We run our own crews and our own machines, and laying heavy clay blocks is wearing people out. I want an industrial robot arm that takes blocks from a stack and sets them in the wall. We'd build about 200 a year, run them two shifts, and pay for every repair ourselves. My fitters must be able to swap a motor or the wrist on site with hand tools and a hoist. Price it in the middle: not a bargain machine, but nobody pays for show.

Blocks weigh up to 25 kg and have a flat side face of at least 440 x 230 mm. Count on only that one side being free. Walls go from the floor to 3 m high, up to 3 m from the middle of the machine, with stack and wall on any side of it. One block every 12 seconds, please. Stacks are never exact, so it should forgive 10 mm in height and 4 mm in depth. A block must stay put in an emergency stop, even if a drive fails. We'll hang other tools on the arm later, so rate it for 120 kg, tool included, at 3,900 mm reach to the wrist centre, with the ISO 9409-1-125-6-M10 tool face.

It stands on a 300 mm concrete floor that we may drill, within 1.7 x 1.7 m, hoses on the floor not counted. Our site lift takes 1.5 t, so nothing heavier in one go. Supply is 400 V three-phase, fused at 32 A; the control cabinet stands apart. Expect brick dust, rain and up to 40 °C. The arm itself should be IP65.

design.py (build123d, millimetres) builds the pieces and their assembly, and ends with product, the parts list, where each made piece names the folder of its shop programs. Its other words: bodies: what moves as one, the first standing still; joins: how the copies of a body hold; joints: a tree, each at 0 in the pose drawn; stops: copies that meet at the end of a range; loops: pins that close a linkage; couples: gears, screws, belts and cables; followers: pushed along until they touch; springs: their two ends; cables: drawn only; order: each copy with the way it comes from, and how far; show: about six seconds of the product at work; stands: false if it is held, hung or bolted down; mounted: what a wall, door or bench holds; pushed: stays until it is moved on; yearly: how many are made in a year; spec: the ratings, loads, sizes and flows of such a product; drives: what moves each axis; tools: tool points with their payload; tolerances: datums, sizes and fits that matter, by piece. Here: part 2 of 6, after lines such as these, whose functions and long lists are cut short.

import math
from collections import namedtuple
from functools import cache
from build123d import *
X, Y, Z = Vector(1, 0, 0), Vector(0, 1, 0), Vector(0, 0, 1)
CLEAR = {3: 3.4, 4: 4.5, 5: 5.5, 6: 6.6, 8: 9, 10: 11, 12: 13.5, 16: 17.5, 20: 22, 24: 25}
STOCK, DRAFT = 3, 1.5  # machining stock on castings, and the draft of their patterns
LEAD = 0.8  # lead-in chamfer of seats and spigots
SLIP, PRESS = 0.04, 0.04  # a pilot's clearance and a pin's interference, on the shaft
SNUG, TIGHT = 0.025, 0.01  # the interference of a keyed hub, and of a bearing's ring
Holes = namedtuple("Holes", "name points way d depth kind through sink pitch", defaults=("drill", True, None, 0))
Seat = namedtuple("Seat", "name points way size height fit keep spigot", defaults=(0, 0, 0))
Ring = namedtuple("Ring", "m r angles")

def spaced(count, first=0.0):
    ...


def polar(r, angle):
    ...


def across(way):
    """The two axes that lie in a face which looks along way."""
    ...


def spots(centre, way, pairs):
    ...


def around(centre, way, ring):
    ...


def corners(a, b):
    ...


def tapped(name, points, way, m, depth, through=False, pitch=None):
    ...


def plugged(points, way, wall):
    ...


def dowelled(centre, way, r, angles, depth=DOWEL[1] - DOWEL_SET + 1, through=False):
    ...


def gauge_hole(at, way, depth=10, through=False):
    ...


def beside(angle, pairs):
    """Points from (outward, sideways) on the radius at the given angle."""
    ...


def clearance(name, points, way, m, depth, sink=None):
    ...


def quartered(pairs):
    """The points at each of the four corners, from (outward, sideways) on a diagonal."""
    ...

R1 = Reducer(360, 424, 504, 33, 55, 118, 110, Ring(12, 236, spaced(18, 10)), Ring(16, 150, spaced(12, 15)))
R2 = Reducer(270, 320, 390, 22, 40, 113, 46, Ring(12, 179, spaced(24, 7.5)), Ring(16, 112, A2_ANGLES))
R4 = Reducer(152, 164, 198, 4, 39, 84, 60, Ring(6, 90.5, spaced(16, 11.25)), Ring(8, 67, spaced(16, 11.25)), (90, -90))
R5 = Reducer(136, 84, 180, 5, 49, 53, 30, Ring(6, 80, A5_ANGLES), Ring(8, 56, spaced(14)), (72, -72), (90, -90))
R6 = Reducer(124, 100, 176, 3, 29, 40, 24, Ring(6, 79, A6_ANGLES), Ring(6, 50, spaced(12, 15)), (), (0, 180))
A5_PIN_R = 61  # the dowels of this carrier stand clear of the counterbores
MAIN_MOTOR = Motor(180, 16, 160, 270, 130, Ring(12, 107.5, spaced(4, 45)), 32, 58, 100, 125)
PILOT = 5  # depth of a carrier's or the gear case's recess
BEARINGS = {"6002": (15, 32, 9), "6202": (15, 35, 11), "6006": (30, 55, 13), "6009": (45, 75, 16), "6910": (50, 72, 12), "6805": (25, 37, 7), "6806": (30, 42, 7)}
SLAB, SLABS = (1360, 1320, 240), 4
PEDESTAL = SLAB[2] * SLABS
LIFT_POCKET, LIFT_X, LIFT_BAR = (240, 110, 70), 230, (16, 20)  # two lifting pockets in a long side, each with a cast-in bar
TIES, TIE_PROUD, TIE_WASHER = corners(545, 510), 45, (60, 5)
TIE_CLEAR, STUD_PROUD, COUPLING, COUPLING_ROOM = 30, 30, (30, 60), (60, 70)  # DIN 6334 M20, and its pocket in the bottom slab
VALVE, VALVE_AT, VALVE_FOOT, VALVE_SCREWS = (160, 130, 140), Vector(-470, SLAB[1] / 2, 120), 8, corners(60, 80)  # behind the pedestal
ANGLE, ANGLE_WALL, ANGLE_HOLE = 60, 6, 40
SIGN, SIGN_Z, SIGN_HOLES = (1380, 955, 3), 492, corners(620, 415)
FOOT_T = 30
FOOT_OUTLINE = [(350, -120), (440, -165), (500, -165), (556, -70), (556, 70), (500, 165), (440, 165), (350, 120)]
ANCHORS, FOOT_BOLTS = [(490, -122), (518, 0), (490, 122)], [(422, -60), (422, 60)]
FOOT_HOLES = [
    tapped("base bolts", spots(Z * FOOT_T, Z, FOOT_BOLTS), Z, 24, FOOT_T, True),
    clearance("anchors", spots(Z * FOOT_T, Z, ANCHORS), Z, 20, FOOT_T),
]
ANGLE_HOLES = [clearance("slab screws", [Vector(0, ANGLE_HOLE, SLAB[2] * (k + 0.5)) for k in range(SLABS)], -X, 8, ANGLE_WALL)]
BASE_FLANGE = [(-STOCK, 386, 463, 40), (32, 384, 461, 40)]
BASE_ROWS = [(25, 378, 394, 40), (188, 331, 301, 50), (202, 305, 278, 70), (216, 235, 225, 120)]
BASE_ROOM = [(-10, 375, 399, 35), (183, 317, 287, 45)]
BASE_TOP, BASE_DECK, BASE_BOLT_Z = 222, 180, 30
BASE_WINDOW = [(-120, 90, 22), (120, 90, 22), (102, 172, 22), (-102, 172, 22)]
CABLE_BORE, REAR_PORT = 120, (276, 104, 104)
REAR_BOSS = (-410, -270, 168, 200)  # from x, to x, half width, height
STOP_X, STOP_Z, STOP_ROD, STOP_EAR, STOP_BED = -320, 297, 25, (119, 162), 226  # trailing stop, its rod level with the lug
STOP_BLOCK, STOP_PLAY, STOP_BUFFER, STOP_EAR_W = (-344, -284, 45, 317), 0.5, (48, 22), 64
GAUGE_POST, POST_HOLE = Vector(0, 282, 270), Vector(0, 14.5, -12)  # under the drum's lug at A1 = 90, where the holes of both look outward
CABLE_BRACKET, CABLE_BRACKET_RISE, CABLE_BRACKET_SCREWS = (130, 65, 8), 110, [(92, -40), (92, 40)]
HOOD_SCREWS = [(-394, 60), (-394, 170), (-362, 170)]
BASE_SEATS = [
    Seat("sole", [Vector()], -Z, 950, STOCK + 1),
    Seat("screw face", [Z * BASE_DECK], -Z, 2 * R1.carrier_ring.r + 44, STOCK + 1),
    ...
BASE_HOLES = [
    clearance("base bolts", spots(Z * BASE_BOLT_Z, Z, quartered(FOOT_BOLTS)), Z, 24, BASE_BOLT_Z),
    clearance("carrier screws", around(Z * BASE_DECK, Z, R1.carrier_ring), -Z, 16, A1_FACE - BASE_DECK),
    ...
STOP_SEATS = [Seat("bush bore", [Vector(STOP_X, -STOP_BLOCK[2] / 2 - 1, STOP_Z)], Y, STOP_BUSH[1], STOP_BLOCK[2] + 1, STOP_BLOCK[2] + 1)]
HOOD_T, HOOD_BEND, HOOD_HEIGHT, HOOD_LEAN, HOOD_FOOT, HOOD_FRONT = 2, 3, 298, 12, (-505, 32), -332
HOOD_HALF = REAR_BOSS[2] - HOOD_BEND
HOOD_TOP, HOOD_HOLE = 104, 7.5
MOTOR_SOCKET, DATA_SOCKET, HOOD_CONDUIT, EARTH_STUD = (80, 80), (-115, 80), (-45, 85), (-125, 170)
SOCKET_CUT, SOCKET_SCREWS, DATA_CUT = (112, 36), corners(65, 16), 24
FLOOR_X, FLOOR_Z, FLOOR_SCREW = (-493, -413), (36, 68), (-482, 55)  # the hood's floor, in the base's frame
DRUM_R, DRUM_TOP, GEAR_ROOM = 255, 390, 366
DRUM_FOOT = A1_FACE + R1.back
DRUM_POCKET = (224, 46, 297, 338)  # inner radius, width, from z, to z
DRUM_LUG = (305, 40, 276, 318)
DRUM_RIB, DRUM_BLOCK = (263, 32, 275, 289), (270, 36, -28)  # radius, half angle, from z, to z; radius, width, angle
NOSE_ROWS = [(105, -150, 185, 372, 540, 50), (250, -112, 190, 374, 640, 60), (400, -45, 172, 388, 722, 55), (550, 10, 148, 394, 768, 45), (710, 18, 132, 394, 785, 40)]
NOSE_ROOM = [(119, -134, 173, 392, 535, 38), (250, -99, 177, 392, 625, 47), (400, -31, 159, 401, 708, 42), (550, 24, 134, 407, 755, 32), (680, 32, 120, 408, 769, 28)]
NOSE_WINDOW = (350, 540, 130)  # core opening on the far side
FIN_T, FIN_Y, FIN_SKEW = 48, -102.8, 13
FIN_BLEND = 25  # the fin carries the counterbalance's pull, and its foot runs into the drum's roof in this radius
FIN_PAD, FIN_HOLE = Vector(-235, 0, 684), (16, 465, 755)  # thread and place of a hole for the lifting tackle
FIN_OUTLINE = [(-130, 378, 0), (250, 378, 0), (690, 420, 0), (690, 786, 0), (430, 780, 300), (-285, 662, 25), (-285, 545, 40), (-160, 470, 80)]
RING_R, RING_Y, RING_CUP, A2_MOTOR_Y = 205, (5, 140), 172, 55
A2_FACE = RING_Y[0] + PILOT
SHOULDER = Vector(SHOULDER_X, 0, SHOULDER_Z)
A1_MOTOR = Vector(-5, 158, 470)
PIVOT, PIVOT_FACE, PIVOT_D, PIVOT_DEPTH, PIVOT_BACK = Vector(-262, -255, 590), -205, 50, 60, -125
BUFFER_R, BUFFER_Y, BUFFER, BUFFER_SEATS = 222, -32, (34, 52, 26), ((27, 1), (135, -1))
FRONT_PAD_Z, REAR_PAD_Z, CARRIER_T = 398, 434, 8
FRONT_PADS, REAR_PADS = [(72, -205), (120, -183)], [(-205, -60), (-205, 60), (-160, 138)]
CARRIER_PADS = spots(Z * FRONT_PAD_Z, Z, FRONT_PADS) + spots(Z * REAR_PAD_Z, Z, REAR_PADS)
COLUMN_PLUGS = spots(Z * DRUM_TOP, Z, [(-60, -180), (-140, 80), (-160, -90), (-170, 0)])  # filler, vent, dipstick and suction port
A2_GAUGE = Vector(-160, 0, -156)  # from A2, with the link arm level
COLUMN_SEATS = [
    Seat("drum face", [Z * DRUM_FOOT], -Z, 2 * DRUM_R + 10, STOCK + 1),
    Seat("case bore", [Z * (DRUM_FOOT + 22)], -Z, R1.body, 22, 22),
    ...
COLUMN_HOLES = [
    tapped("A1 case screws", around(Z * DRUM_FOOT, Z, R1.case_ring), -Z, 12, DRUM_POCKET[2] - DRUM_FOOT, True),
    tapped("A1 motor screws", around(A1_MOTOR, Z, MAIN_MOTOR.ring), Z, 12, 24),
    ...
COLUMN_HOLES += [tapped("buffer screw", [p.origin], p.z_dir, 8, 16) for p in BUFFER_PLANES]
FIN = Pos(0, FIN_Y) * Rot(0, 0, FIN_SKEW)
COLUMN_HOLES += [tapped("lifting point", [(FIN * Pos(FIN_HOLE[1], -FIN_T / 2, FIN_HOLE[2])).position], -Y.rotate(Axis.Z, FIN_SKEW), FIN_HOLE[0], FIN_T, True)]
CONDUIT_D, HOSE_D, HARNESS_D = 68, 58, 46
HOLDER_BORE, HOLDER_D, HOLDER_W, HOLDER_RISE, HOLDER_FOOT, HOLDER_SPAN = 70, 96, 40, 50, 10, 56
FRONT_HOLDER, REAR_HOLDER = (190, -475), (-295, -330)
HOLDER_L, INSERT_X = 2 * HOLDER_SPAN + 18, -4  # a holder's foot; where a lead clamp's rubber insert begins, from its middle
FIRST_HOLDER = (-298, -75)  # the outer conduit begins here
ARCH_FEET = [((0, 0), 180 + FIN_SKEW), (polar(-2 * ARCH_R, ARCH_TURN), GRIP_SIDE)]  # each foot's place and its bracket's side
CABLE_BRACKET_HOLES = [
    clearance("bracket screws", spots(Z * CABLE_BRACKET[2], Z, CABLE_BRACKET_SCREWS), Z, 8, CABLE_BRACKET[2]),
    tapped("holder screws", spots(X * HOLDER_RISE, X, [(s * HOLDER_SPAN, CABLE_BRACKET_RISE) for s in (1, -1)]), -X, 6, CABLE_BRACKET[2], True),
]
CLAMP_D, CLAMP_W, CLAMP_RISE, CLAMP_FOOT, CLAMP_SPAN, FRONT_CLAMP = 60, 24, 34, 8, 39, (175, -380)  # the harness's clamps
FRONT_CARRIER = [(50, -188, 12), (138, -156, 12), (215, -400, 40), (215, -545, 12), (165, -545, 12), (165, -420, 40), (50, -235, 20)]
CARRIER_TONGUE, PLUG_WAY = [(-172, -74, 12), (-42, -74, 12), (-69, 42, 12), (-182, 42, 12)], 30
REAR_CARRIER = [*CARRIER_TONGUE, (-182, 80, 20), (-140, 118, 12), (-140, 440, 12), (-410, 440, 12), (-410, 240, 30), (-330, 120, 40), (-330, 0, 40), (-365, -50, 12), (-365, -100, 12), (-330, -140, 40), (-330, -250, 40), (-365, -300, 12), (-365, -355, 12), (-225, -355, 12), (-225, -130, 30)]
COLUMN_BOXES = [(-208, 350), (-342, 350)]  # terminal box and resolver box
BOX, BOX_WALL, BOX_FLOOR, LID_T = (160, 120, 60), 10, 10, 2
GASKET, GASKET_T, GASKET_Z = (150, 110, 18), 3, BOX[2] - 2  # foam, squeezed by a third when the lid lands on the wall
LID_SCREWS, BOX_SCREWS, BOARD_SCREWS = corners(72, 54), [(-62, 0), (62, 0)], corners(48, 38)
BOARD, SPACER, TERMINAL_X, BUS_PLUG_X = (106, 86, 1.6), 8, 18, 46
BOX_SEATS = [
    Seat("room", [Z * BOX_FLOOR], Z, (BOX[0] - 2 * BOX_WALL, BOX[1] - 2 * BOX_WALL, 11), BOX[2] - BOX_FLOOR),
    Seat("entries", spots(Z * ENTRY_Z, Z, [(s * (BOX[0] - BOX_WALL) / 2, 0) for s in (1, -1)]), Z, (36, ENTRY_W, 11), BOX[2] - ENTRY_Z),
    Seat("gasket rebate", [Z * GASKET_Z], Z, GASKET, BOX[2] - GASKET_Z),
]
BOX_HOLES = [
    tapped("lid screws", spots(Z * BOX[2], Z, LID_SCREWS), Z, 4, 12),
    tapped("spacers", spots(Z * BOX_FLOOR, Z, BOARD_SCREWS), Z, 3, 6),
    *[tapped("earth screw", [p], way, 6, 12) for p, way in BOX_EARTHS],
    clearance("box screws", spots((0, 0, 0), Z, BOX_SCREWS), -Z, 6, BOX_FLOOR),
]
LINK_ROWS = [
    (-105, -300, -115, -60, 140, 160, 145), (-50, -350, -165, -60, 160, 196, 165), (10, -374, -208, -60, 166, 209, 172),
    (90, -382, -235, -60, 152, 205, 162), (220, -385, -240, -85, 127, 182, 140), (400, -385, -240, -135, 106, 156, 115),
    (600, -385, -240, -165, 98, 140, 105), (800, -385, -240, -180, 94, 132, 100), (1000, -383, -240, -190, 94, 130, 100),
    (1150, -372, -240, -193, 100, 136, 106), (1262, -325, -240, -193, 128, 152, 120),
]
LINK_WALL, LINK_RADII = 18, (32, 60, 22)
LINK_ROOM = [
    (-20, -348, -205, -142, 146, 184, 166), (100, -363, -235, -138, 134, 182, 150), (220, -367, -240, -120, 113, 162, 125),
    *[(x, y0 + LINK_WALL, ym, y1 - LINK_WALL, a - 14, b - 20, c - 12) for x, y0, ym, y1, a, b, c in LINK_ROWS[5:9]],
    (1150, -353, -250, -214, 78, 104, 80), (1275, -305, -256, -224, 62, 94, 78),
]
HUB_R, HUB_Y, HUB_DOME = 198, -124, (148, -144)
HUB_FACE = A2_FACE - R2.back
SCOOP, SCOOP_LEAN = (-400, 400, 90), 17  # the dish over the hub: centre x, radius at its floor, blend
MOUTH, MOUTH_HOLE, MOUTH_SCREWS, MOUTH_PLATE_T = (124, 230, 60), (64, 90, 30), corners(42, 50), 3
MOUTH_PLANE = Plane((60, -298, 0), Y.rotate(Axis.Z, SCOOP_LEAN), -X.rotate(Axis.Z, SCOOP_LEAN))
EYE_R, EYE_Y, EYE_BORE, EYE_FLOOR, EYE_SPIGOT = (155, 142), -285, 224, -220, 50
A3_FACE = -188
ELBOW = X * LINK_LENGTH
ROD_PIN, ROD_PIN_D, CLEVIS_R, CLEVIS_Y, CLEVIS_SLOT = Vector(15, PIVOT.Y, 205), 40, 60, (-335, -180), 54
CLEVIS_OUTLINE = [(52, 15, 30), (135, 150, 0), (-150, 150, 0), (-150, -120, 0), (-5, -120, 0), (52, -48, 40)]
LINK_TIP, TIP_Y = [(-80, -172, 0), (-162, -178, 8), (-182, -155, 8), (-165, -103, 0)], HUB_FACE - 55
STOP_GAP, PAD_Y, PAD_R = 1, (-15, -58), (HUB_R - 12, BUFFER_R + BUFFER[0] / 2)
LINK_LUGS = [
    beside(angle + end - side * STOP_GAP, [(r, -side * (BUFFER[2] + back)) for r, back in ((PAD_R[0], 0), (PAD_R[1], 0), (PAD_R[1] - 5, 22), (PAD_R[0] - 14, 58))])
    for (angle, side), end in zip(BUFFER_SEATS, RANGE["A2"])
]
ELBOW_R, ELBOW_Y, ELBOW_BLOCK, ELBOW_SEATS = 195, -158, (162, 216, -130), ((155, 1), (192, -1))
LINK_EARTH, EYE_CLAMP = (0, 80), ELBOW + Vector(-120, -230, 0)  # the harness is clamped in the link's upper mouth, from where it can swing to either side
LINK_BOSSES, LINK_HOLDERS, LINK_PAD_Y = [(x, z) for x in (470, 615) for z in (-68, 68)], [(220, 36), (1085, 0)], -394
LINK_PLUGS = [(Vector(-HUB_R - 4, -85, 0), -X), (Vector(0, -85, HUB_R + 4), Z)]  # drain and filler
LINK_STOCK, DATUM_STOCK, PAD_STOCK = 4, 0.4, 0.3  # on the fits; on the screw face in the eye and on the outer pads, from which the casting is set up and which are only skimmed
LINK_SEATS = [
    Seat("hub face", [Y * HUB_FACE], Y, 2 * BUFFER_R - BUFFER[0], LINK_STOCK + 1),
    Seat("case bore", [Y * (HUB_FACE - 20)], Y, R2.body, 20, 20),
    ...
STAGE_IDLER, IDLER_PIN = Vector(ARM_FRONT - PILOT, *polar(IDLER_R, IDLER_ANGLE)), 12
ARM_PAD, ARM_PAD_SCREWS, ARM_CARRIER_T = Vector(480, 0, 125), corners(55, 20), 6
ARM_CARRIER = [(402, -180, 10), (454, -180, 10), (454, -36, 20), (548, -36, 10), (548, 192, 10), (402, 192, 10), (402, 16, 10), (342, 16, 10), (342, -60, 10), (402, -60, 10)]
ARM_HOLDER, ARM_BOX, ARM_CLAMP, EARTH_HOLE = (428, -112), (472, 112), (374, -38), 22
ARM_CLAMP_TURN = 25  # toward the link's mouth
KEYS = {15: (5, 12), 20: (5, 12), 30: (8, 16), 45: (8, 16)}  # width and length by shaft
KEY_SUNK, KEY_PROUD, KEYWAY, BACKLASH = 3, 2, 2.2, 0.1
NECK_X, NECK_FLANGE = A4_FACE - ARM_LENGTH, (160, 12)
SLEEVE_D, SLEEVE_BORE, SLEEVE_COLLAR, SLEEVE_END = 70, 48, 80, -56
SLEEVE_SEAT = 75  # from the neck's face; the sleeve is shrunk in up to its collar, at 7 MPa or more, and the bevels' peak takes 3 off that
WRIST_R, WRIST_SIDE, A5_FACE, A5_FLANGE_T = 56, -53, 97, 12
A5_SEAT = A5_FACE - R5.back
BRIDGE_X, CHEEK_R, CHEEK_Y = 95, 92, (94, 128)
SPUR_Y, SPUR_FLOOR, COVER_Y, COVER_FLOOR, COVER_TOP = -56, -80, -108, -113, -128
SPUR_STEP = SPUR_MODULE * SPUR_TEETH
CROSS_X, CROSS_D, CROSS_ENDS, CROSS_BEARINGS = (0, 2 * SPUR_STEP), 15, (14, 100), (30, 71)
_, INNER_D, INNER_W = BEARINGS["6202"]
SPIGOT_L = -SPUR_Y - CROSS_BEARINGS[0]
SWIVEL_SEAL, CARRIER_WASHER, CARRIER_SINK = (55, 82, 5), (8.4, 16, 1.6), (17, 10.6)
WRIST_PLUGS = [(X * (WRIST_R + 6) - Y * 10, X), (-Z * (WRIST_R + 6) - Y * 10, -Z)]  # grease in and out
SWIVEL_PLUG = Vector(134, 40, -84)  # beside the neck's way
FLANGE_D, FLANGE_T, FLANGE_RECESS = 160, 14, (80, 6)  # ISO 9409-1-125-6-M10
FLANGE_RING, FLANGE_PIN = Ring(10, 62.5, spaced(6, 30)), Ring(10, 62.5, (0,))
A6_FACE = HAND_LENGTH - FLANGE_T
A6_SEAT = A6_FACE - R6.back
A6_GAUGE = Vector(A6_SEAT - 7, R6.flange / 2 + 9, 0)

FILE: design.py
BRIDGE_ROOM = [(103, -28, 92, -42, 42, 10), (128, -28, 92, -66, 66, 22), (153, -28, 66, -62, 62, 30)]
COVER_OUTLINE = [(-76, 85, 74), (-76, -85, 74), (A6_SEAT - 1, -56, 22), (A6_SEAT - 1, 56, 22)]
CHEEK_OUTLINE = [(-CHEEK_R, 118, 88), (-CHEEK_R, -118, 88), (135, -56, 25), (135, 56, 25)]
COVER_SCREWS = [(x, s * z) for x, z in ((-49, 34), (18, 56), (92, 48), (154, 36)) for s in (1, -1)]
SPUR_SCREWS = [(x, s * 29) for x in (109, 138) for s in (1, -1)]
COVER_SINK, COVER_PLUG, SPUR_PILOT = (20, 10), (-47, 0), 48
WRIST_SEATS = [
    Seat("A5 face", [Y * A5_SEAT], Y, R5.flange + 6, STOCK + 1),
    Seat("A5 pilot", [Y * (A5_SEAT - PILOT)], Y, R5.body, PILOT, PILOT),
    Seat("bearing face", [-Y * CROSS_BEARINGS[0]], Y, 46, STOCK + 1),
    Seat("bearing seat", [-Y * (CROSS_BEARINGS[0] + INNER_W)], Y, INNER_D, INNER_W, INNER_W),
    Seat("stub end", [Y * (SPUR_Y - 12)], -Y, 66, STOCK + 1),
    Seat("stub", [Y * SPUR_Y], -Y, 96, 13, 0, BEARINGS["6910"][0], 12),
    Seat("seal seat", [Y * (SPUR_Y + SWIVEL_SEAL[2])], -Y, SWIVEL_SEAL[1] + 2, SWIVEL_SEAL[2] + 1, 0, SWIVEL_SEAL[0], SWIVEL_SEAL[2]),
    Seat("neck face", [X * NECK_X], -X, NECK_FLANGE[0] + 8, STOCK + 1),
    Seat("collar recess", [X * (NECK_X + PILOT)], -X, SLEEVE_COLLAR, PILOT, PILOT),
    Seat("sleeve bore", [X * (NECK_X + SLEEVE_SEAT + PILOT)], -X, SLEEVE_D, SLEEVE_SEAT, SLEEVE_SEAT),
]
WRIST_HOLES = [
    clearance("A4 carrier screws", around(X * NECK_X, X, R4.carrier_ring), -X, 8, NECK_FLANGE[1]),
    clearance("A5 case screws", around(Y * A5_SEAT, Y, R5.case_ring), Y, 6, A5_FLANGE_T),
    Holes("cross shaft way", [Y * (SPUR_Y - 12)], -Y, 25, 28),
    dowelled(Y * A5_SEAT, Y, R5.case_ring.r, R5.case_pins, A5_FLANGE_T, True),
    gauge_hole((NECK_X + NECK_FLANGE[1] / 2, NECK_FLANGE[0] / 2, 0), Y, 8),
    gauge_hole((R5.flange / 2, A5_SEAT - A5_FLANGE_T / 2, 0), X, 8),
    *[plugged([p], way, 25) for p, way in WRIST_PLUGS],
]
SWIVEL_SEATS = [
    Seat("side face", [Vector(135, SPUR_Y, 0)], -Y, (100, 170, 11), STOCK + 1),
    Seat("spur pilot", [Vector(CROSS_X[1], SPUR_Y + 36, 0)], -Y, SPUR_PILOT, 36, 36),
    Seat("carrier face", [Y * A5_FACE], -Y, R5.carrier, A5_FACE - CHEEK_Y[0] + 1, A5_FACE - CHEEK_Y[0]),
    Seat("A6 face", [X * A6_SEAT], X, R6.flange + 24, STOCK + 1),
    Seat("A6 pilot", [X * (A6_FACE - R6.length - 1)], X, R6.body, 12, 12),
]
SWIVEL_HOLES = [
    clearance("A5 carrier screws", around(Y * CHEEK_Y[1], Y, R5.carrier_ring), Y, 8, CHEEK_Y[1] - A5_FACE, CARRIER_SINK),
    tapped("spur housing screws", spots(Y * SPUR_Y, Y, SPUR_SCREWS), -Y, 6, 15),
    tapped("A6 case screws", around(X * A6_SEAT, X, R6.case_ring), X, 6, 13),
    tapped("jacking screws", around(Y * CHEEK_Y[1], Y, Ring(8, 30, (0, 180))), Y, 8, CHEEK_Y[1] - A5_FACE - 6, True),
    dowelled(Y * CHEEK_Y[1], Y, A5_PIN_R, R5.carrier_pins, CHEEK_Y[1] - A5_FACE, True),
    gauge_hole((0, A5_FACE + 8, CHEEK_R + 2), Z),  # beside the wrist body's at A5 = 90
    gauge_hole(A6_GAUGE, Y),
    plugged([SWIVEL_PLUG], -Z, 22),
]
SPUR_SEATS = [
    Seat("cover face", [Vector(47, COVER_Y, 0)], -Y, (270, 180, 11), STOCK + 1),
    Seat("gear room", [Vector(53, SPUR_FLOOR, 0)], -Y, (222, 74, 36), SPUR_FLOOR - COVER_Y),
    Seat("outer bearings", [Vector(x, -CROSS_BEARINGS[1], 0) for x in CROSS_X], -Y, 32, 9, 9),
    Seat("spigot end", [Vector(CROSS_X[1], -CROSS_BEARINGS[0], 0)], Y, 62, STOCK + 1),
    Seat("spigot", [Vector(CROSS_X[1], SPUR_Y, 0)], Y, 164, SPIGOT_L + 1, 0, SPUR_PILOT - SLIP, SPIGOT_L),
    Seat("inner face", [Y * SPUR_Y], Y, (190, 190, 11), STOCK + 1),
    Seat("inner bearing", [Vector(CROSS_X[1], -CROSS_BEARINGS[0] - INNER_W, 0)], Y, INNER_D, INNER_W, INNER_W),
    Seat("swivel bearing", [Y * (SPUR_Y - 12.5)], Y, 72, 12.5, 12.5),
]
SPUR_HOLES = [
    Holes("shaft way", [Vector(CROSS_X[0], -CROSS_BEARINGS[1], 0)], -Y, 25, 3),
    Holes("shaft way", [Vector(CROSS_X[1], -CROSS_BEARINGS[1], 0)], -Y, 25, 30),
    Holes("idler pin", [Vector(SPUR_STEP, SPUR_FLOOR, 0)], -Y, IDLER_PIN, SPUR_Y - SPUR_FLOOR, "ream"),
    tapped("cover screws", spots(Y * COVER_Y, Y, COVER_SCREWS), -Y, 6, 17),
    clearance("housing screws", spots(Y * SPUR_FLOOR, Y, SPUR_SCREWS), -Y, 6, SPUR_Y - SPUR_FLOOR, (11, 7)),
]
COVER_SEATS = [Seat("joint face", [Vector(47, COVER_Y, 0)], Y, (270, 180, 11), STOCK + 1)]
COVER_HOLES = [
    clearance("cover screws", spots(Y * COVER_TOP, Y, COVER_SCREWS), -Y, 6, COVER_Y - COVER_TOP, COVER_SINK),
    plugged(spots(Y * COVER_TOP, Y, [COVER_PLUG]), -Y, COVER_Y - COVER_TOP)._replace(sink=(30, 6)),
    tapped("gauge point", [Y * (COVER_TOP - 2)], -Y, 6, 8),
]
FLANGE_HOLES = [
    tapped("tool screws", around(Z * FLANGE_T, Z, FLANGE_RING), Z, 10, FLANGE_T, True),
    Holes("tool pin", around(Z * FLANGE_T, Z, FLANGE_PIN), Z, 10, FLANGE_T, "ream"),
    clearance("carrier screws", around(Z * FLANGE_T, Z, R6.carrier_ring), Z, 6, FLANGE_T, (11, 7)),
    dowelled(Z * FLANGE_T, Z, R6.carrier_ring.r, R6.carrier_pins, FLANGE_T, True),
    gauge_hole((FLANGE_D / 2, 0, FLANGE_T / 2), X, 8),
]

# ---- Mast, from the middle of its pad; the hose crosses it on an arc
MAST_TUBE, MAST_WALL, MAST_HEIGHT, MAST_REACH, BRACE = 40, 3, 560, 175, (25, 2, 95)
HANGER_T = 6
MAST_HOLES = [Holes("spare holes", [Vector(0, -MAST_TUBE / 2, z) for z in (220, 255)], -Y, 9, MAST_WALL)]
GUARD_AT, GUARD_YAW, GUARD_R, GUARD_ARC, GUARD_CLAMP = Vector(432, -35, 590), -30, 235, (206, 100), 152
GUARD_COIL, GUARD_WIRE, GUARD_TURNS = 64.5, 4.5, 17

# ---- Tool, from the flange's face: z up, x toward the block
ADAPTER, FLOAT_DISC, FLOAT_Z, FLOAT_TRAVEL = (170, 10), (178, 8), -42, 12
GUIDE_RING, GUIDE_D, GUIDE_L, GUIDE_SINK, GUIDE_SLEEVE = Ring(6, 76, spaced(10, 18)), 8, 95, 3, (20, 18)
BUSHING = (GUIDE_D, 15, 24)  # two ball bushings to a sleeve: the block's 50 N m put 140 N on each, and can't cock them
SPRING_D, SPRING_WIRE, SPRING_COILS, SPRING_FREE = 12.5, 1.4, 9, 36
BRACKET_HEAD, HEAD_SCREWS = (92, 92, 8), [(x, y) for x in (-36, 30) for y in (-22, 22)]
UPRIGHT_X, UPRIGHT, SHELF, SHELF_Z = -20, (92, 250, 10), (135, 120, 6), -148
GUSSET = (95, 54, 6)
PLATE, PLATE_Z, PLATE_X, FRAME_T = (400, 200, 12), -252, 38, 8
FRAME_X = UPRIGHT_X + UPRIGHT[2]
SEAL_W, SEAL_T = 35, 25
SCREEN, SCREEN_HOLE, SCREEN_PITCH, SCREEN_GRID = (326, 126, 1), 3, 12, (23, 7)
MOUNTS, FRAME_SCREWS, MOUNT_D = corners(70, 75), corners(28, 38), 30
# The plate rides on four flanged plungers, each in two PTFE-lined bushes, and ends on the rubber mounts. The plungers carry the block's moment:
# 13 N m each at rest, and 47 N m or 280 MPa under the brakes alone. The sleeves find their line on them before their screws are tightened
PLUNGERS, PLUNGER_L, PLUNGER_SLEEVE, PLUNGER_BUSH, PLATE_TRAVEL = corners(172, 66), 90, 18, (12, 14, 15), 5
PLUNGER_FLANGE, PLUNGER_ROOT, PLUNGER_RING = (38, 6), 0.5, Ring(4, 14, spaced(4))
PLUNGER_SCREWS = [(x + a, y + b) for x, y in PLUNGERS for a, b in (polar(PLUNGER_RING.r, angle) for angle in PLUNGER_RING.angles)]
PLATE_SPRING = (16, 1.4, 6, 43)  # outside, wire, coils, free length: 68 to 105 N together, less than the 150 that slide a free block
PLATE_GAP = PLATE_X - FRAME_X - FRAME_T
PLATE_SPRING_L = PLATE_GAP - PLUNGER_FLANGE[1]
SCREEN_SCREWS = [(x, y) for x in (-155, -65, 65, 155) for y in (-55, 55)] + [(-155, 0), (155, 0)]
SPIGOT_AT, SPIGOT, SWITCH_AT = (-118, 0), (50, 40, 135), (80, 0)
PROBE_SCREWS = [(128, 45), (128, 85)]
# A distributor on the frame's back has a socket each for the laser sensor, the tool lead, the vacuum switch and the probe
DISTRIBUTOR, DISTRIBUTOR_AT, DISTRIBUTOR_PLUG = (68, 44, 18), (-114, 68), (12, 10)
DISTRIBUTOR_SCREWS, DISTRIBUTOR_PORTS = [(-26, 14), (26, 14)], [(x, -8) for x in (-25.5, -8.5, 8.5, 25.5)]
# The laser sensor's bracket stands back from the frame's near edge: x up, y toward the block.
SENSOR_BRACKET, SENSOR, SENSOR_SCREWS, EDGE_SCREWS = (3, 85, -100, 3), (28, 80, -90, -34, 20), [(36, -82), (72, -52)], [(15, FRAME_T / 2), (45, FRAME_T / 2), (75, FRAME_T / 2)]
FRAME_HOLES = [tapped("sensor bracket", spots(way * PLATE[0] / 2, X, EDGE_SCREWS), way, 4, 11) for way in (-X, X)]  # it fits either edge
PLUNGER_FLANGE_HOLES = [clearance("flange screws", around((0, 0, 0), Z, PLUNGER_RING), Z, PLUNGER_RING.m, PLUNGER_FLANGE[1])]
PLUNGER_HOLES = [*PLUNGER_FLANGE_HOLES, tapped("end screw", [-Z * PLUNGER_L], -Z, 6, 13)]
UPRIGHT_HOLES = [tapped("spare holes", [Vector(-UPRIGHT[0] / 2, y, UPRIGHT[2] / 2) for y in (110, 130, 150)], -X, 4, 8)]
ADAPTER_SEATS = [Seat("guide seats", around(Z * (GUIDE_SINK - ADAPTER[1]), Z, GUIDE_RING), -Z, GUIDE_D, GUIDE_SINK, GUIDE_SINK)]
ADAPTER_HOLES = [
    clearance("tool screws", around((0, 0, 0), Z, FLANGE_RING._replace(angles=spaced(6))), Z, 10, ADAPTER[1]),
    Holes("tool pin", around((0, 0, 0), Z, FLANGE_PIN._replace(angles=(90,))), Z, 10, ADAPTER[1], "ream"),
    tapped("guide screws", around((0, 0, 0), Z, GUIDE_RING), Z, 6, ADAPTER[1], True),
]
FLOAT_HOLES = [
    Holes("sleeves", around(Z * FLOAT_DISC[1], Z, GUIDE_RING), Z, GUIDE_SLEEVE[1], FLOAT_DISC[1], "ream"),
    tapped("buffer", [Z * FLOAT_DISC[1]], Z, 6, FLOAT_DISC[1], True),
]
PLATE_SEATS = [
    Seat("vacuum room", [Z * (PLATE[2] - 4)], Z, (294, 94, 12), 4),
    Seat("spigot bore", spots(Z * (PLATE[2] - 3), Z, [SPIGOT_AT]), -Z, 46, PLATE[2] - 3, PLATE[2] - 3),
]
PLATE_HOLES = [
    tapped("plungers", spots((0, 0, 0), Z, PLUNGER_SCREWS), -Z, PLUNGER_RING.m, 7.5),
    tapped("screen screws", spots(Z * PLATE[2], Z, SCREEN_SCREWS), Z, 4, 7),
    tapped("vacuum switch", spots((0, 0, 0), Z, [SWITCH_AT]), -Z, 10, PLATE[2] - 4, True, 1),
]


# ---------------------------------------------------------------- Sketches and features


def facing(origin, way):
    way = Vector(way)
    square = max(abs(v) for v in way) > 0.999
    return Plane(Vector(origin), across(way)[0] if square else Z if abs(way.Y) > 0.01 else Y, way)


def outline(points, radius=0):
    """A closed outline through (x, y) or (x, y, corner radius)."""
    ends = []
    for k, p in enumerate(points):
        here, r = Vector(*p[:2]), p[2] if len(p) > 2 else radius
        back, on = ((Vector(*points[(k + s) % len(points)][:2]) - here).normalized() for s in (-1, 1))
        half = math.acos(back.dot(on)) / 2
        middle = here + (back + on).normalized() * (r / math.sin(half) - r) if r else None
        ends.append((here + back * (r / math.tan(half)), middle, here + on * (r / math.tan(half))))
    edges = []
    for (start, middle, end), following in zip(ends, ends[1:] + ends[:1]):
        if middle is not None:
            edges.append(Edge.make_three_point_arc(start, middle, end))
        edges.append(Edge.make_line(end, following[0]))
    return Wire(edges)


def oblong(length, width, radius=0):
    return outline(corners(length / 2, width / 2), radius)


def prism(wire, start, end, plane=Plane.XY):
    return Solid.extrude(plane.offset(start) * Face(wire), plane.z_dir * (end - start))


def sideways(wire, y0, y1):
    """An outline in x and z, from y0 to y1."""
    return prism(wire, -y0, -y1, Plane.XZ)


def drafted(wire, y0, parting, y1):
    """The same, narrowing from the mould's parting to both ends."""
    face = Plane.XZ.offset(-parting) * Face(wire)
    return Solid.extrude_taper(face, Y * (y0 - parting), DRAFT).fuse(Solid.extrude_taper(-face, Y * (y1 - parting), DRAFT)).solid()


def block(x0, x1, y0, y1, z0, z1):
    return Solid.make_box(x1 - x0, y1 - y0, z1 - z0, Plane((x0, y0, z0)))


def softened(solid, radius):
    return solid.fillet(radius, solid.edges())


def rimmed(solid, radius, way, both=False):
    """The solid with the edges of its end face rounded."""
    faces = solid.faces().sort_by(Axis((0, 0, 0), way))
    return solid.fillet(radius, faces[-1].edges() + (faces[0].edges() if both else []))


def rod(d, start, end, at=(0, 0, 0), way=Z):
    return Solid.make_cylinder(d / 2, abs(end - start), facing(at, way).offset(min(start, end)))


def turned(profile, at=(0, 0, 0), way=Z):
    """A section of (radius, height) or (radius, height, corner radius), revolved."""
    solid = Solid.revolve(Plane.XZ * Face(outline(profile)), 360, Axis.Z)
    return solid.transform_shape(facing(at, way).reverse_transform)


def pad(at, way, length, width, depth, radius=10):
    """A drafted cast pad whose top lies at the given point."""
    plane, grow = facing(at, way), depth * 0.1
    return Solid.make_loft([plane.offset(-depth) * oblong(length + 2 * grow, width + 2 * grow, radius + grow), plane * oblong(length, width, radius)], True)


def boss(at, way, d, depth):
    return turned([(0, 0), (d / 2, 0), (d / 2 + depth * 0.15, -depth), (0, -depth)], at, way)


def stepped(outside, inside=(), lead=0.5):
    """The section of a turned piece from its steps (diameter, from, to) and cones' ends (diameter, at), with every outer corner chamfered."""
    points = [(d / 2, z) for d, *ends in outside for z in ends]
    points += [(d / 2, z) for d, *ends in inside for z in ends][::-1] or [(0, outside[-1][-1]), (0, outside[0][1])]
    section = []
    for k, p in enumerate(points):
        before, here, after = Vector(*points[k - 1]), Vector(*p), Vector(*points[(k + 1) % len(points)])
        if p[0] and (here - before).cross(after - here).Z > 0 and min((here - before).length, (after - here).length) > 2 * lead:
            section += [tuple(here + (q - here).normalized() * lead)[:2] for q in (before, after)]
        else:
            section.append(p)
    return section


def flowing(rows, level=None):
    """A smooth body along x through full ovals; level is the height of their widest line."""
    wires = []
    for x, y0, y1, z0, z1, n in rows:
        mid, points = (z0 + z1) / 2 if level is None else level, []
        for angle in spaced(32, 270):
            c, s = polar(1, angle)
            r = (abs(c) ** n + abs(s) ** n) ** (-1 / n)
            points.append(Vector(x, (y0 + y1) / 2 + r * c * (y1 - y0) / 2, mid + r * s * (z1 - mid if s > 0 else mid - z0)))
        wires.append(Wire([Edge.make_spline(points, periodic=True, parameters=list(range(33)))]))
    return Solid.make_loft(wires)


def rounded_beam(rows):
    """A smooth body along x through rounded rectangles: x, y from, y to, z from, z to, radius."""
    return Solid.make_loft([Plane.YZ.offset(x) * outline([(y1, z1), (y0, z1), (y0, z0), (y1, z0)], r) for x, y0, y1, z0, z1, r in rows])


def drilled(groups):
    """What drills, reamers and taps take away."""
    solids = []
    for h in groups:
        r, end = h.d / 2, h.depth + 0.5 * h.through
        section = [(0, 0.5), (h.sink[0] / 2, 0.5), (h.sink[0] / 2, -h.sink[1]), (r, -h.sink[1])] if h.sink else [(0, 0.5), (r, 0.5)]
        section.append((r, -end))
        if h.kind == "tap" and not h.through:
            r, end = (h.d - h.pitch) / 2, end + 2 * h.pitch
            section += [(r, -h.depth), (r, -end)]
        section.append((0, -end - (0 if h.through else 0.6 * r)))
        solids += [turned(section, p, h.way) for p in h.points]
    return solids


def milled(seat):
    """What the cutter takes away at a seat."""
    if isinstance(seat.size, tuple):
        return [prism(oblong(*seat.size), 0, seat.height, facing(p, seat.way)) for p in seat.points]
    r, inner = seat.size / 2, seat.keep / 2
    wall = [(r, seat.fit - LEAD), (r + LEAD, seat.fit), (r + LEAD, seat.height + 0.5)] if seat.fit else [(r, seat.height)]
    inside = [(inner - LEAD - 0.5, seat.height), (inner - LEAD - 0.5, seat.spigot + 0.5), (inner, seat.spigot - LEAD)] if inner else [(0, wall[-1][1])]
    return [turned([(inner, 0), (r, 0), *wall, *inside], p, seat.way) for p in seat.points]


def machined(blank, seats=(), holes=()):
    with BuildPart() as piece:
        add(blank)
        if seats:
            add([solid for seat in seats for solid in milled(seat)], mode=Mode.SUBTRACT)
        if holes:
            add(drilled(holes), mode=Mode.SUBTRACT)
    return piece.part


def lathed(section, seats=(), holes=()):
    with BuildPart() as piece:
        with BuildSketch(Plane.XZ):
            Polygon(*section, align=None)
        revolve(axis=Axis.Z)
    return machined(piece.part, seats, holes)


# A flat piece: its outline, thickness, cut holes (diameter, places), cut windows, and threads (size, places).
Flat = namedtuple("Flat", "rim t rounds windows threads", defaults=((), (), ()))


def flat_threads(flat):
    return [tapped(f"M{m} threads", spots(Z * flat.t, Z, places), Z, m, flat.t, True) for m, places in flat.threads]


def cut_flat(flat):
    with BuildPart() as piece:
        with BuildSketch():
            add(Face(flat.rim))
            for d, places in flat.rounds:
                with Locations(*places):
                    Circle(d / 2, mode=Mode.SUBTRACT)
            for window in flat.windows:
                add(Face(window), mode=Mode.SUBTRACT)
        extrude(amount=flat.t)
    return machined(piece.part, holes=flat_threads(flat))


def shifted(centre, pairs):
    return [(centre[0] + a, centre[1] + b) for a, b in pairs]


def toothed(module, teeth, backlash=BACKLASH):
    """The outline of an involute gear, 20 degrees, with a tooth on +x."""
    pitch = module * teeth / 2
    base, root, tip = pitch * math.cos(math.radians(20)), pitch - 1.25 * module, pitch + module

    def flank(r, middle, side):
        roll = [math.sqrt(max(q * q / base**2 - 1, 0)) for q in (pitch, r)]
        half = (math.pi * module / 2 - backlash) / (2 * pitch) + roll[0] - math.atan(roll[0]) - roll[1] + math.atan(roll[1])
        return Vector(*polar(r, middle + side * math.degrees(half)))

    low, edges = max(base, root), []
    for middle in spaced(teeth):
        for side in (-1, 1):
            edges.append(Edge.make_three_point_arc(*(flank(r, middle, side) for r in (low, (low + tip) / 2, tip))))
            if root < base:
                edges.append(Edge.make_line(flank(root, middle, side), flank(base, middle, side)))
        edges.append(Edge.make_line(flank(tip, middle, -1), flank(tip, middle, 1)))
        edges.append(Edge.make_line(flank(root, middle, 1), flank(root, middle + 360 / teeth, -1)))
    return Wire(edges)


def tooth_gaps(module, teeth, start, end):
    return rod(module * (teeth + 4), start, end).cut(prism(toothed(module, teeth), start, end))


def keyway(d, start, end):
    return block(0, d / 2 + KEYWAY, -KEYS[d][0] / 2, KEYS[d][0] / 2, start, end)


def keyseats(d, middles):
    width, length = KEYS[d]
    return [Seat("keyseats", [Vector(d / 2 - KEY_SUNK, 0, z) for z in middles], X, (width, length, width / 2 - 0.1), KEY_SUNK + 1)]


# ---------------------------------------------------------------- Pedestal

SLAB_THREADS = [
    tapped("anchors", spots(Z * SLAB[2], Z, quartered(ANCHORS)), Z, 20, 150),
    *[tapped("angles", spots((way.X * SLAB[0] / 2, 0, SLAB[2] / 2), X, [(s * (SLAB[1] / 2 + ANGLE_WALL - ANGLE_HOLE), 0) for s in (1, -1)]), way, 8, 30) for way in (X, -X)],
    tapped("sign", [Vector(x, -SLAB[1] / 2, (SIGN_Z + z) % SLAB[2]) for x, z in SIGN_HOLES], -Y, 8, 30),
]
VALVE_SOCKETS = tapped("valve", spots(VALVE_AT, Y, VALVE_SCREWS), Y, 8, 30)
SIGN_PANEL = Flat(oblong(*SIGN[:2], 3), SIGN[2], [(10, SIGN_HOLES)])
FOOT_PLATE = Flat(outline(FOOT_OUTLINE, 15), FOOT_T)


def make_slab(bottom=False):
    with BuildPart() as slab:
        Box(*SLAB, align=(Align.CENTER, Align.CENTER, Align.MIN))
        chamfer(slab.edges().filter_by(Plane.XY), 8)
        length, height, depth = LIFT_POCKET
        mouths = [(Vector(x, 0, SLAB[2] / 2) + way * SLAB[1] / 2, way) for x in (-LIFT_X, LIFT_X) for way in (Y, -Y)]
        add([pad(mouth - way * depth, -way, length, height, depth, 15) for mouth, way in mouths], mode=Mode.SUBTRACT)
        add([rod(LIFT_BAR[0], -height, height, mouth - way * LIFT_BAR[1]) for mouth, way in mouths])
    ties = Holes("tie rods", spots(Z * SLAB[2], Z, TIES), Z, TIE_CLEAR, SLAB[2])
    rooms = Holes("coupling nuts", spots((0, 0, 0), Z, TIES), -Z, *COUPLING_ROOM)
    return machined(slab.part, holes=[*SLAB_THREADS, ties, *[VALVE_SOCKETS, rooms] * bottom])


def make_coupling_nut():
    return joined([hexagon(COUPLING[0], 0, COUPLING[1])], [rod(20, 0, COUPLING[1])])


def make_corner_angle():
    with BuildPart() as angle:
        with BuildSketch():
            Rectangle(ANGLE, ANGLE_WALL, align=Align.MIN)
            Rectangle(ANGLE_WALL, ANGLE, align=Align.MIN)
        extrude(amount=PEDESTAL)
    return machined(angle.part, holes=ANGLE_HOLES)


def make_sign_panel():
    return cut_flat(SIGN_PANEL)


def make_foot_plate():
    return machined(cut_flat(FOOT_PLATE), holes=FOOT_HOLES)


# ---------------------------------------------------------------- Base


def octagon(side, corner, radius):
    half = corner * math.sqrt(2) - side
    return outline([tuple(Vector(side, s * half).rotate(Axis.Z, a))[:2] for a in spaced(4) for s in (-1, 1)], radius)


def eight_sided(rows):
    return Solid.make_loft([Pos(0, 0, z) * octagon(*sizes) for z, *sizes in rows], True)


@cache
def base_casting():
    x0, x1, half, height = REAR_BOSS
    with BuildPart() as base:
        add(eight_sided(BASE_FLANGE))
        add(eight_sided(BASE_ROWS))
        add(boss(Z * (BASE_TOP + STOCK), Z, R1.carrier + 40, 15))
        add(softened(block(x0, x1, -half, half, 20, height), 6))
        add(boss(GAUGE_POST, Z, 24, 75))
        add(block(STOP_X - STOP_EAR_W / 2, STOP_X + STOP_EAR_W / 2, -STOP_EAR[1], STOP_EAR[1], height - 10, STOP_BLOCK[3]))
        add(block(STOP_X - STOP_EAR_W, STOP_X + STOP_EAR_W, STOCK - STOP_EAR[0], STOP_EAR[0] - STOCK, STOP_BED + STOCK, STOP_Z + 30), mode=Mode.SUBTRACT)
        add(eight_sided(BASE_ROOM), mode=Mode.SUBTRACT)
        add(softened(block(x0 + 14, x1, 26 - half, half - 26, 36, height - 18), 10), mode=Mode.SUBTRACT)
        add(boss(Z * (BASE_DECK - STOCK), -Z, 2 * R1.carrier_ring.r + 36, 10))
        for angle in spaced(4, 45):
            add(prism(outline(BASE_WINDOW), 270, 400, Plane.YZ).rotate(Axis.Z, angle), mode=Mode.SUBTRACT)
        add(rod(CABLE_BORE, 0, 2 * BASE_TOP), mode=Mode.SUBTRACT)
        add(prism(oblong(*REAR_PORT[:2], 30), x0 - 1, x1, Plane.YZ.shift_origin((0, 0, REAR_PORT[2]))), mode=Mode.SUBTRACT)
    return base.part


def make_base():
    return machined(base_casting(), BASE_SEATS, BASE_HOLES)


def make_trailing_stop():
    x0, x1, width, top = STOP_BLOCK
    return machined(block(x0, x1, -width / 2, width / 2, STOP_BED + STOP_PLAY, top), STOP_SEATS)


STOP_ROD_D = STOP_ROD - 2 * SNUG  # as ground, before its chrome; the buffers bear on the ears, so nothing pushes it along
STOP_ROD_SECTION = stepped([(STOP_ROD_D, -STOP_EAR[1], STOP_EAR[1])])


def make_stop_rod():
    return lathed(STOP_ROD_SECTION)


HOOD_PLANE = Plane((HOOD_FOOT[0], 0, HOOD_FOOT[1]), Y, X.rotate(Axis.Y, HOOD_LEAN))


def on_hood_side(x, z):
    """A point of the base, as (depth into the hood, height up its panel)."""
    p = HOOD_PLANE.to_local_coords(Vector(x, 0, z))
    return p.Z, p.Y


HOOD_SIDE = [
    (HOOD_T + HOOD_BEND, 0), on_hood_side(-BASE_ROWS[0][1] - 2, HOOD_FOOT[1] + 6), on_hood_side(HOOD_FRONT, REAR_BOSS[3]),
    on_hood_side(HOOD_FRONT, HOOD_FOOT[1] + polar(HOOD_HEIGHT, HOOD_LEAN)[0]), (HOOD_T + HOOD_BEND, HOOD_HEIGHT),
]
HOOD_SIDE_HOLES = [on_hood_side(*p) for p in (*HOOD_SCREWS, FLOOR_SCREW)]
HOOD_PANEL = Flat(
    Pos(0, HOOD_HEIGHT / 2) * oblong(2 * HOOD_HALF, HOOD_HEIGHT), HOOD_T,
    [(DATA_CUT + 0.4, [DATA_SOCKET]), (HOLDER_BORE + 10, [HOOD_CONDUIT]), (CLEAR[8], [EARTH_STUD]), (CLEAR[4], shifted(MOTOR_SOCKET, SOCKET_SCREWS))],
    [Pos(*MOTOR_SOCKET) * oblong(*SOCKET_CUT, 3)],
)


def make_connector_hood():
    rise, top_angle = HOOD_T + HOOD_BEND, 90 - HOOD_LEAN
    side = cut_flat(Flat(outline(HOOD_SIDE), HOOD_T, [(HOOD_HOLE, HOOD_SIDE_HOLES)]))
    top_axis = Axis((0, HOOD_HEIGHT, rise), X)
    with BuildPart() as hood:
        add(cut_flat(HOOD_PANEL))
        edges = hood.faces().sort_by(Axis.X)
        top_edge = hood.faces().sort_by(Axis.Y)[-1]
        for face, s in ((edges[-1], 1), (edges[0], -1)):
            add(Solid.revolve(face, 90, Axis((s * HOOD_HALF, 0, rise), -Y * s)))
            add(Plane((s * (HOOD_HALF + HOOD_BEND) + HOOD_T * (s > 0), 0, 0), Z, -X) * side)
        add(Solid.revolve(top_edge, top_angle, top_axis))
        add(block(-HOOD_HALF, HOOD_HALF, HOOD_HEIGHT, HOOD_HEIGHT + HOOD_TOP, 0, HOOD_T).rotate(top_axis, top_angle))
    return hood.part


def make_hood_floor():
    (low, high), half = FLOOR_Z, REAR_BOSS[2]
    outer = [(-half, high), (-half, low, HOOD_BEND + HOOD_T), (half, low, HOOD_BEND + HOOD_T), (half, high)]
    inner = [(half - HOOD_T, high), (half - HOOD_T, low + HOOD_T, HOOD_BEND), (HOOD_T - half, low + HOOD_T, HOOD_BEND), (HOOD_T - half, high)]
    with BuildPart() as floor:
        add(prism(outline(outer + inner), *FLOOR_X, Plane.YZ))
        add(rod(HOOD_HOLE, -half, half, (FLOOR_SCREW[0], 0, FLOOR_SCREW[1]), Y), mode=Mode.SUBTRACT)
    return floor.part

# ---------------------------------------------------------------- Column


@cache
def column_casting():
    foot, (near, far) = DRUM_FOOT - STOCK, RING_Y
    fin = rimmed(sideways(outline(FIN_OUTLINE), -FIN_T / 2, FIN_T / 2), 9, Y, both=True)
    pocket_r, pocket_w, *pocket_z = DRUM_POCKET
    with BuildPart() as column:
        add(turned([(0, foot), (DRUM_R, foot), (DRUM_R, DRUM_TOP, 16), (0, DRUM_TOP)]))
        add(rounded_beam(NOSE_ROWS))
        add([FIN * solid for solid in (fin, pad(FIN_PAD, Z, 84, FIN_T - 8, 28, 5))])
        fillet(column.edges(Select.NEW).group_by(Axis.Z)[0], FIN_BLEND)
        add(turned([(0, near), (RING_R, near, 8), (RING_R, far, 22), (0, far)], SHOULDER, Y))
        add(boss(SHOULDER + Y * (near - STOCK), -Y, R2.carrier + 18, 6))
        add(turned([(0, PIVOT_FACE - STOCK), (58, PIVOT_FACE - STOCK), (66, PIVOT_BACK, 15), (0, PIVOT_BACK)], (PIVOT.X, 0, PIVOT.Z), Y))
        add(pad(A1_MOTOR + Z * STOCK, Z, 180, 180, 95, 14))
        add([boss(p + Z * STOCK, Z, 28, p.Z - DRUM_TOP + 10) for p in CARRIER_PADS])
        add(softened(block(DRUM_R - 20, DRUM_LUG[0], -DRUM_LUG[1] / 2, DRUM_LUG[1] / 2, *DRUM_LUG[2:]), 12))
        rib_r, rib_half, low, high = DRUM_RIB
        rib = Plane.XZ * Face(outline([(DRUM_R - 4, low), (rib_r, low), (rib_r, high), (DRUM_R - 4, high + 4)]))
        add(Solid.revolve(rib, 2 * rib_half, Axis.Z).rotate(Axis.Z, -rib_half))
        add(block(DRUM_R - 6, DRUM_BLOCK[0], -DRUM_BLOCK[1] / 2, DRUM_BLOCK[1] / 2, low - 2, high + 5).rotate(Axis.Z, DRUM_BLOCK[2]))
        add(boss(SHOULDER + A2_GAUGE, -Y, 22, 22))
        for angle, side in BUFFER_SEATS:  # noses that carry the A2 buffers
            nose = [polar(RING_R - 3, angle), polar(BUFFER_R + 20, angle), polar(BUFFER_R + 12, angle + 10 * side), polar(RING_R + 3, angle + 30 * side), polar(RING_R - 3, angle + 30 * side), polar(RING_R - 2, angle + 15 * side)]
            add(Pos(SHOULDER) * sideways(outline(nose), BUFFER_Y - BUFFER[1] / 2, 50))
        add(rounded_beam(NOSE_ROOM).cut(rod(2 * RING_R - 8, -50, 200, SHOULDER, Y)), mode=Mode.SUBTRACT)
        add(rod(NOSE_WINDOW[2], 100, 250, (NOSE_WINDOW[0], 0, NOSE_WINDOW[1]), Y), mode=Mode.SUBTRACT)
        land, room = R1.body / 2 - STOCK, R1.body / 2 + 2
        add(turned([(0, foot), (land, foot), (land, foot + 20), (room, foot + 24), (room, GEAR_ROOM, 12), (0, GEAR_ROOM)]), mode=Mode.SUBTRACT)
        add(rod(R1.bore + 4, foot, DRUM_TOP + 5), mode=Mode.SUBTRACT)
        floor, bore, deep = A2_MOTOR_Y + STOCK, MAIN_MOTOR.pilot / 2 - STOCK, GEAR_ROOM - A1_MOTOR.Z - 15
        add(turned([(0, STOCK), (bore, STOCK), (bore, -16), (78, -24), (78, -84, 8), (40, -84), (40, deep), (0, deep)], A1_MOTOR), mode=Mode.SUBTRACT)
        cup = [(0, -5), (bore, -5), (bore, floor), (134, floor), (140, floor - 12), (RING_CUP, floor - 12, 12), (RING_CUP + 3, far + 30), (0, far + 30)]
        add(turned(cup, SHOULDER, Y), mode=Mode.SUBTRACT)
        for d, end in ((PIVOT_D - 10, PIVOT_FACE + PIVOT_DEPTH + 3), (26, PIVOT_BACK + 5)):
            add(rod(d, PIVOT_FACE - 5, end, (PIVOT.X, 0, PIVOT.Z), Y), mode=Mode.SUBTRACT)
        pocket = prism(Pos(pocket_r + 30, 0) * oblong(60, pocket_w, 10), *pocket_z)
        add([pocket.rotate(Axis.Z, a) for a in R1.case_ring.angles], mode=Mode.SUBTRACT)
    return column.part


def make_column():
    return machined(column_casting(), COLUMN_SEATS, COLUMN_HOLES)


FRONT_PLATE = Flat(
    outline(FRONT_CARRIER), CARRIER_T, [(CLEAR[8], FRONT_PADS)], (),
    [(6, shifted(FRONT_HOLDER, [(0, HOLDER_SPAN), (0, -HOLDER_SPAN)]) + shifted(FRONT_CLAMP, [(0, CLAMP_SPAN)]))],
)
REAR_PLATE = Flat(
    outline(REAR_CARRIER), CARRIER_T, [(CLEAR[8], REAR_PADS), (PLUG_WAY, [tuple(COLUMN_PLUGS[-1])[:2]])], (),
    [
        (6, [(x + s * HOLDER_SPAN, y) for x, y in (REAR_HOLDER, FIRST_HOLDER) for s in (1, -1)] + [(x, y + a) for x, y in COLUMN_BOXES for a, _ in BOX_SCREWS]),
        (8, [p for foot, side in ARCH_FEET for p in shifted(foot, beside(side, CABLE_BRACKET_SCREWS))]),
    ],
)
ARM_PLATE = Flat(
    outline(ARM_CARRIER), ARM_CARRIER_T, [(CLEAR[8], shifted(tuple(ARM_PAD), ARM_PAD_SCREWS)), (EARTH_HOLE, [(ARM_PAD.X, 0)])], (),
    [(6, shifted(ARM_HOLDER, [(0, HOLDER_SPAN), (0, -HOLDER_SPAN)]) + shifted(ARM_CLAMP, beside(ARM_CLAMP_TURN, [(0, CLAMP_SPAN)])) + [(ARM_BOX[0], ARM_BOX[1] + a) for a, _ in BOX_SCREWS])],
)
BOX_LID = Flat(oblong(*BOX[:2], 2), LID_T, [(CLEAR[4], LID_SCREWS)])
LID_GASKET = Flat(oblong(GASKET[0] - 1, GASKET[1] - 1, GASKET[2]), GASKET_T, (), [oblong(*BOX_SEATS[0].size)])


def make_front_carrier():
    return cut_flat(FRONT_PLATE)


def make_rear_carrier():
    return cut_flat(REAR_PLATE)


def make_arm_carrier():
    return cut_flat(ARM_PLATE)


def make_cable_bracket():
    """It stands on z = 0, beside the leads, which run along the z axis."""
    height, foot, wall = CABLE_BRACKET
    with BuildPart() as bracket:
        with BuildSketch(Plane.XZ), Locations((HOLDER_RISE, 0)):
            Rectangle(foot, wall, align=Align.MIN)
            Rectangle(wall, height, align=Align.MIN)
        extrude(amount=HOLDER_L / 2, both=True)
    return machined(bracket.part, holes=CABLE_BRACKET_HOLES)


def make_wiring_box():
    with BuildPart() as box:
        Box(*BOX, align=(Align.CENTER, Align.CENTER, Align.MIN))
    return machined(box.part, BOX_SEATS, BOX_HOLES)


def make_box_lid():
    return cut_flat(BOX_LID)


def make_lid_gasket():
    return cut_flat(LID_GASKET)


def make_resolver_board():
    return cut_flat(Flat(oblong(*BOARD[:2]), BOARD[2], [(3.2, BOARD_SCREWS)]))


# ---------------------------------------------------------------- Link arm

HARNESS_PLATE = Flat(oblong(MOUTH[0] - 8, MOUTH[1] - 8, MOUTH[2] - 4), MOUTH_PLATE_T, [(HARNESS_D + 12, [(0, 0)]), (CLEAR[6], MOUTH_SCREWS), (EARTH_HOLE, [LINK_EARTH])])


def six_sided(rows, radii):
    wires = []
    for x, *sizes in rows:
        half = list(zip(sizes[:3], sizes[3:], radii))
        wires.append(Plane.YZ.offset(x) * outline(half + [(y, -z, r) for y, z, r in half[::-1]]))
    return Solid.make_loft(wires)


def dish(wall=0):
    """The scoop over the hub; with a wall, the back of its skin."""
    (x, r, blend), depth = SCOOP, 330
    section = [(0, 0), (r + 0.75 * wall, 0, blend + wall), (r + 0.75 * wall + depth * math.tan(math.radians(SCOOP_LEAN)), depth), (0, depth)]
    return Pos(x, HUB_Y + 4 + wall) * Rot(0, 180, 0) * turned(section, way=-Y)


def fork_slot(wall=0):
    rim = outline(CLEVIS_OUTLINE)
    return Pos(ROD_PIN) * sideways(rim.offset_2d(wall) if wall else rim, -CLEVIS_SLOT / 2 - wall, CLEVIS_SLOT / 2 + wall)


@cache
def link_room():
    with BuildPart() as room:
        add(six_sided(LINK_ROOM, (16, 30, 10)))
        add(dish(LINK_WALL + 2), mode=Mode.SUBTRACT)
        add(fork_slot(LINK_WALL), mode=Mode.SUBTRACT)
        add(rod(2 * ROD_PIN_D + 6, -200, 200, ROD_PIN, Y), mode=Mode.SUBTRACT)
        add(prism(oblong(*MOUTH), -22, 20, MOUTH_PLANE), mode=Mode.SUBTRACT)
    return room.part.solids().sort_by(SortBy.VOLUME)[-1]


@cache
def link_skin():
    hub_face, eye_face, pin = HUB_FACE + LINK_STOCK, A3_FACE + LINK_STOCK, (ROD_PIN.X, 0, ROD_PIN.Z)
    with BuildPart() as link:
        add(six_sided(LINK_ROWS, LINK_RADII))
        add(dish(), mode=Mode.SUBTRACT)
        add(rod(2 * EYE_R[1] - 16, EYE_Y + 2, -420, ELBOW, Y), mode=Mode.SUBTRACT)
        dome_r, dome_y = HUB_DOME
        add(turned([(0, hub_face), (HUB_R, hub_face), (HUB_R, HUB_Y, 14), (dome_r + 16, HUB_Y, 14), (dome_r, dome_y, 30), (0, dome_y)], way=Y))
        add(turned([(0, eye_face), (EYE_R[0] - 12, eye_face), (EYE_R[0], eye_face - 20, 20), (EYE_R[1], EYE_Y, 8), (0, EYE_Y)], ELBOW, Y))
        add(turned([(0, CLEVIS_Y[0]), (CLEVIS_R, CLEVIS_Y[0], 18), (CLEVIS_R, CLEVIS_Y[1], 18), (0, CLEVIS_Y[1])], pin, Y))
        add(sideways(outline(LINK_TIP), HUB_FACE - 3, TIP_Y))
        add([sideways(outline(lug), *PAD_Y).cut(rod(LINK_SEATS[0].size, HUB_FACE - 1, 0, way=Y)) for lug in LINK_LUGS])
        (inner, outer, top), ((first, _), (last, _)) = ELBOW_BLOCK, ELBOW_SEATS
        section = Face(outline([(inner, top), (outer, top), (outer, A3_FACE - 16), (inner, A3_FACE - 16)]))
        add(Pos(ELBOW) * Solid.revolve(section, last - first, Axis.Y).rotate(Axis.Y, -last))
        add([boss(p, -Y, 30, 22) for p in spots(Y * (LINK_PAD_Y - PAD_STOCK), Y, LINK_BOSSES)])
        add([pad((x, LINK_PAD_Y - PAD_STOCK, z), -Y, HOLDER_W + 4, 2 * HOLDER_SPAN + 24, 24) for x, z in LINK_HOLDERS])
        add([boss(p, way, 30, 12) for p, way in LINK_PLUGS])
        add(fork_slot(), mode=Mode.SUBTRACT)
        add(rod(ROD_PIN_D - 2 * LINK_STOCK, CLEVIS_Y[0] - 30, CLEVIS_Y[1], pin, Y), mode=Mode.SUBTRACT)
        add(rod(ROD_PIN_D + 6, CLEVIS_Y[1], CLEVIS_Y[1] + 12, pin, Y), mode=Mode.SUBTRACT)
        land, room, floor = R2.body / 2 - LINK_STOCK, R2.body / 2 + 3, A2_FACE - R2.length - 5
        add(turned([(0, hub_face), (land, hub_face), (land, HUB_FACE - 19), (room, HUB_FACE - 19), (room, floor, 5), (146, floor), (140, floor - 12), (0, floor - 12)], way=Y), mode=Mode.SUBTRACT)
        bore, floor, r = EYE_SPIGOT / 2 - LINK_STOCK, EYE_FLOOR - DATUM_STOCK, EYE_BORE / 2
        add(turned([(0, eye_face), (bore, eye_face), (bore, floor), (r - 10, floor), (r - 8, EYE_FLOOR + 4), (r, EYE_FLOOR + 4), (r + 2, -420), (0, -420)], ELBOW, Y), mode=Mode.SUBTRACT)
        add(prism(oblong(*MOUTH), 0, 40, MOUTH_PLANE), mode=Mode.SUBTRACT)
        add(prism(oblong(*MOUTH_HOLE), -70, 0, MOUTH_PLANE), mode=Mode.SUBTRACT)
    return link.part
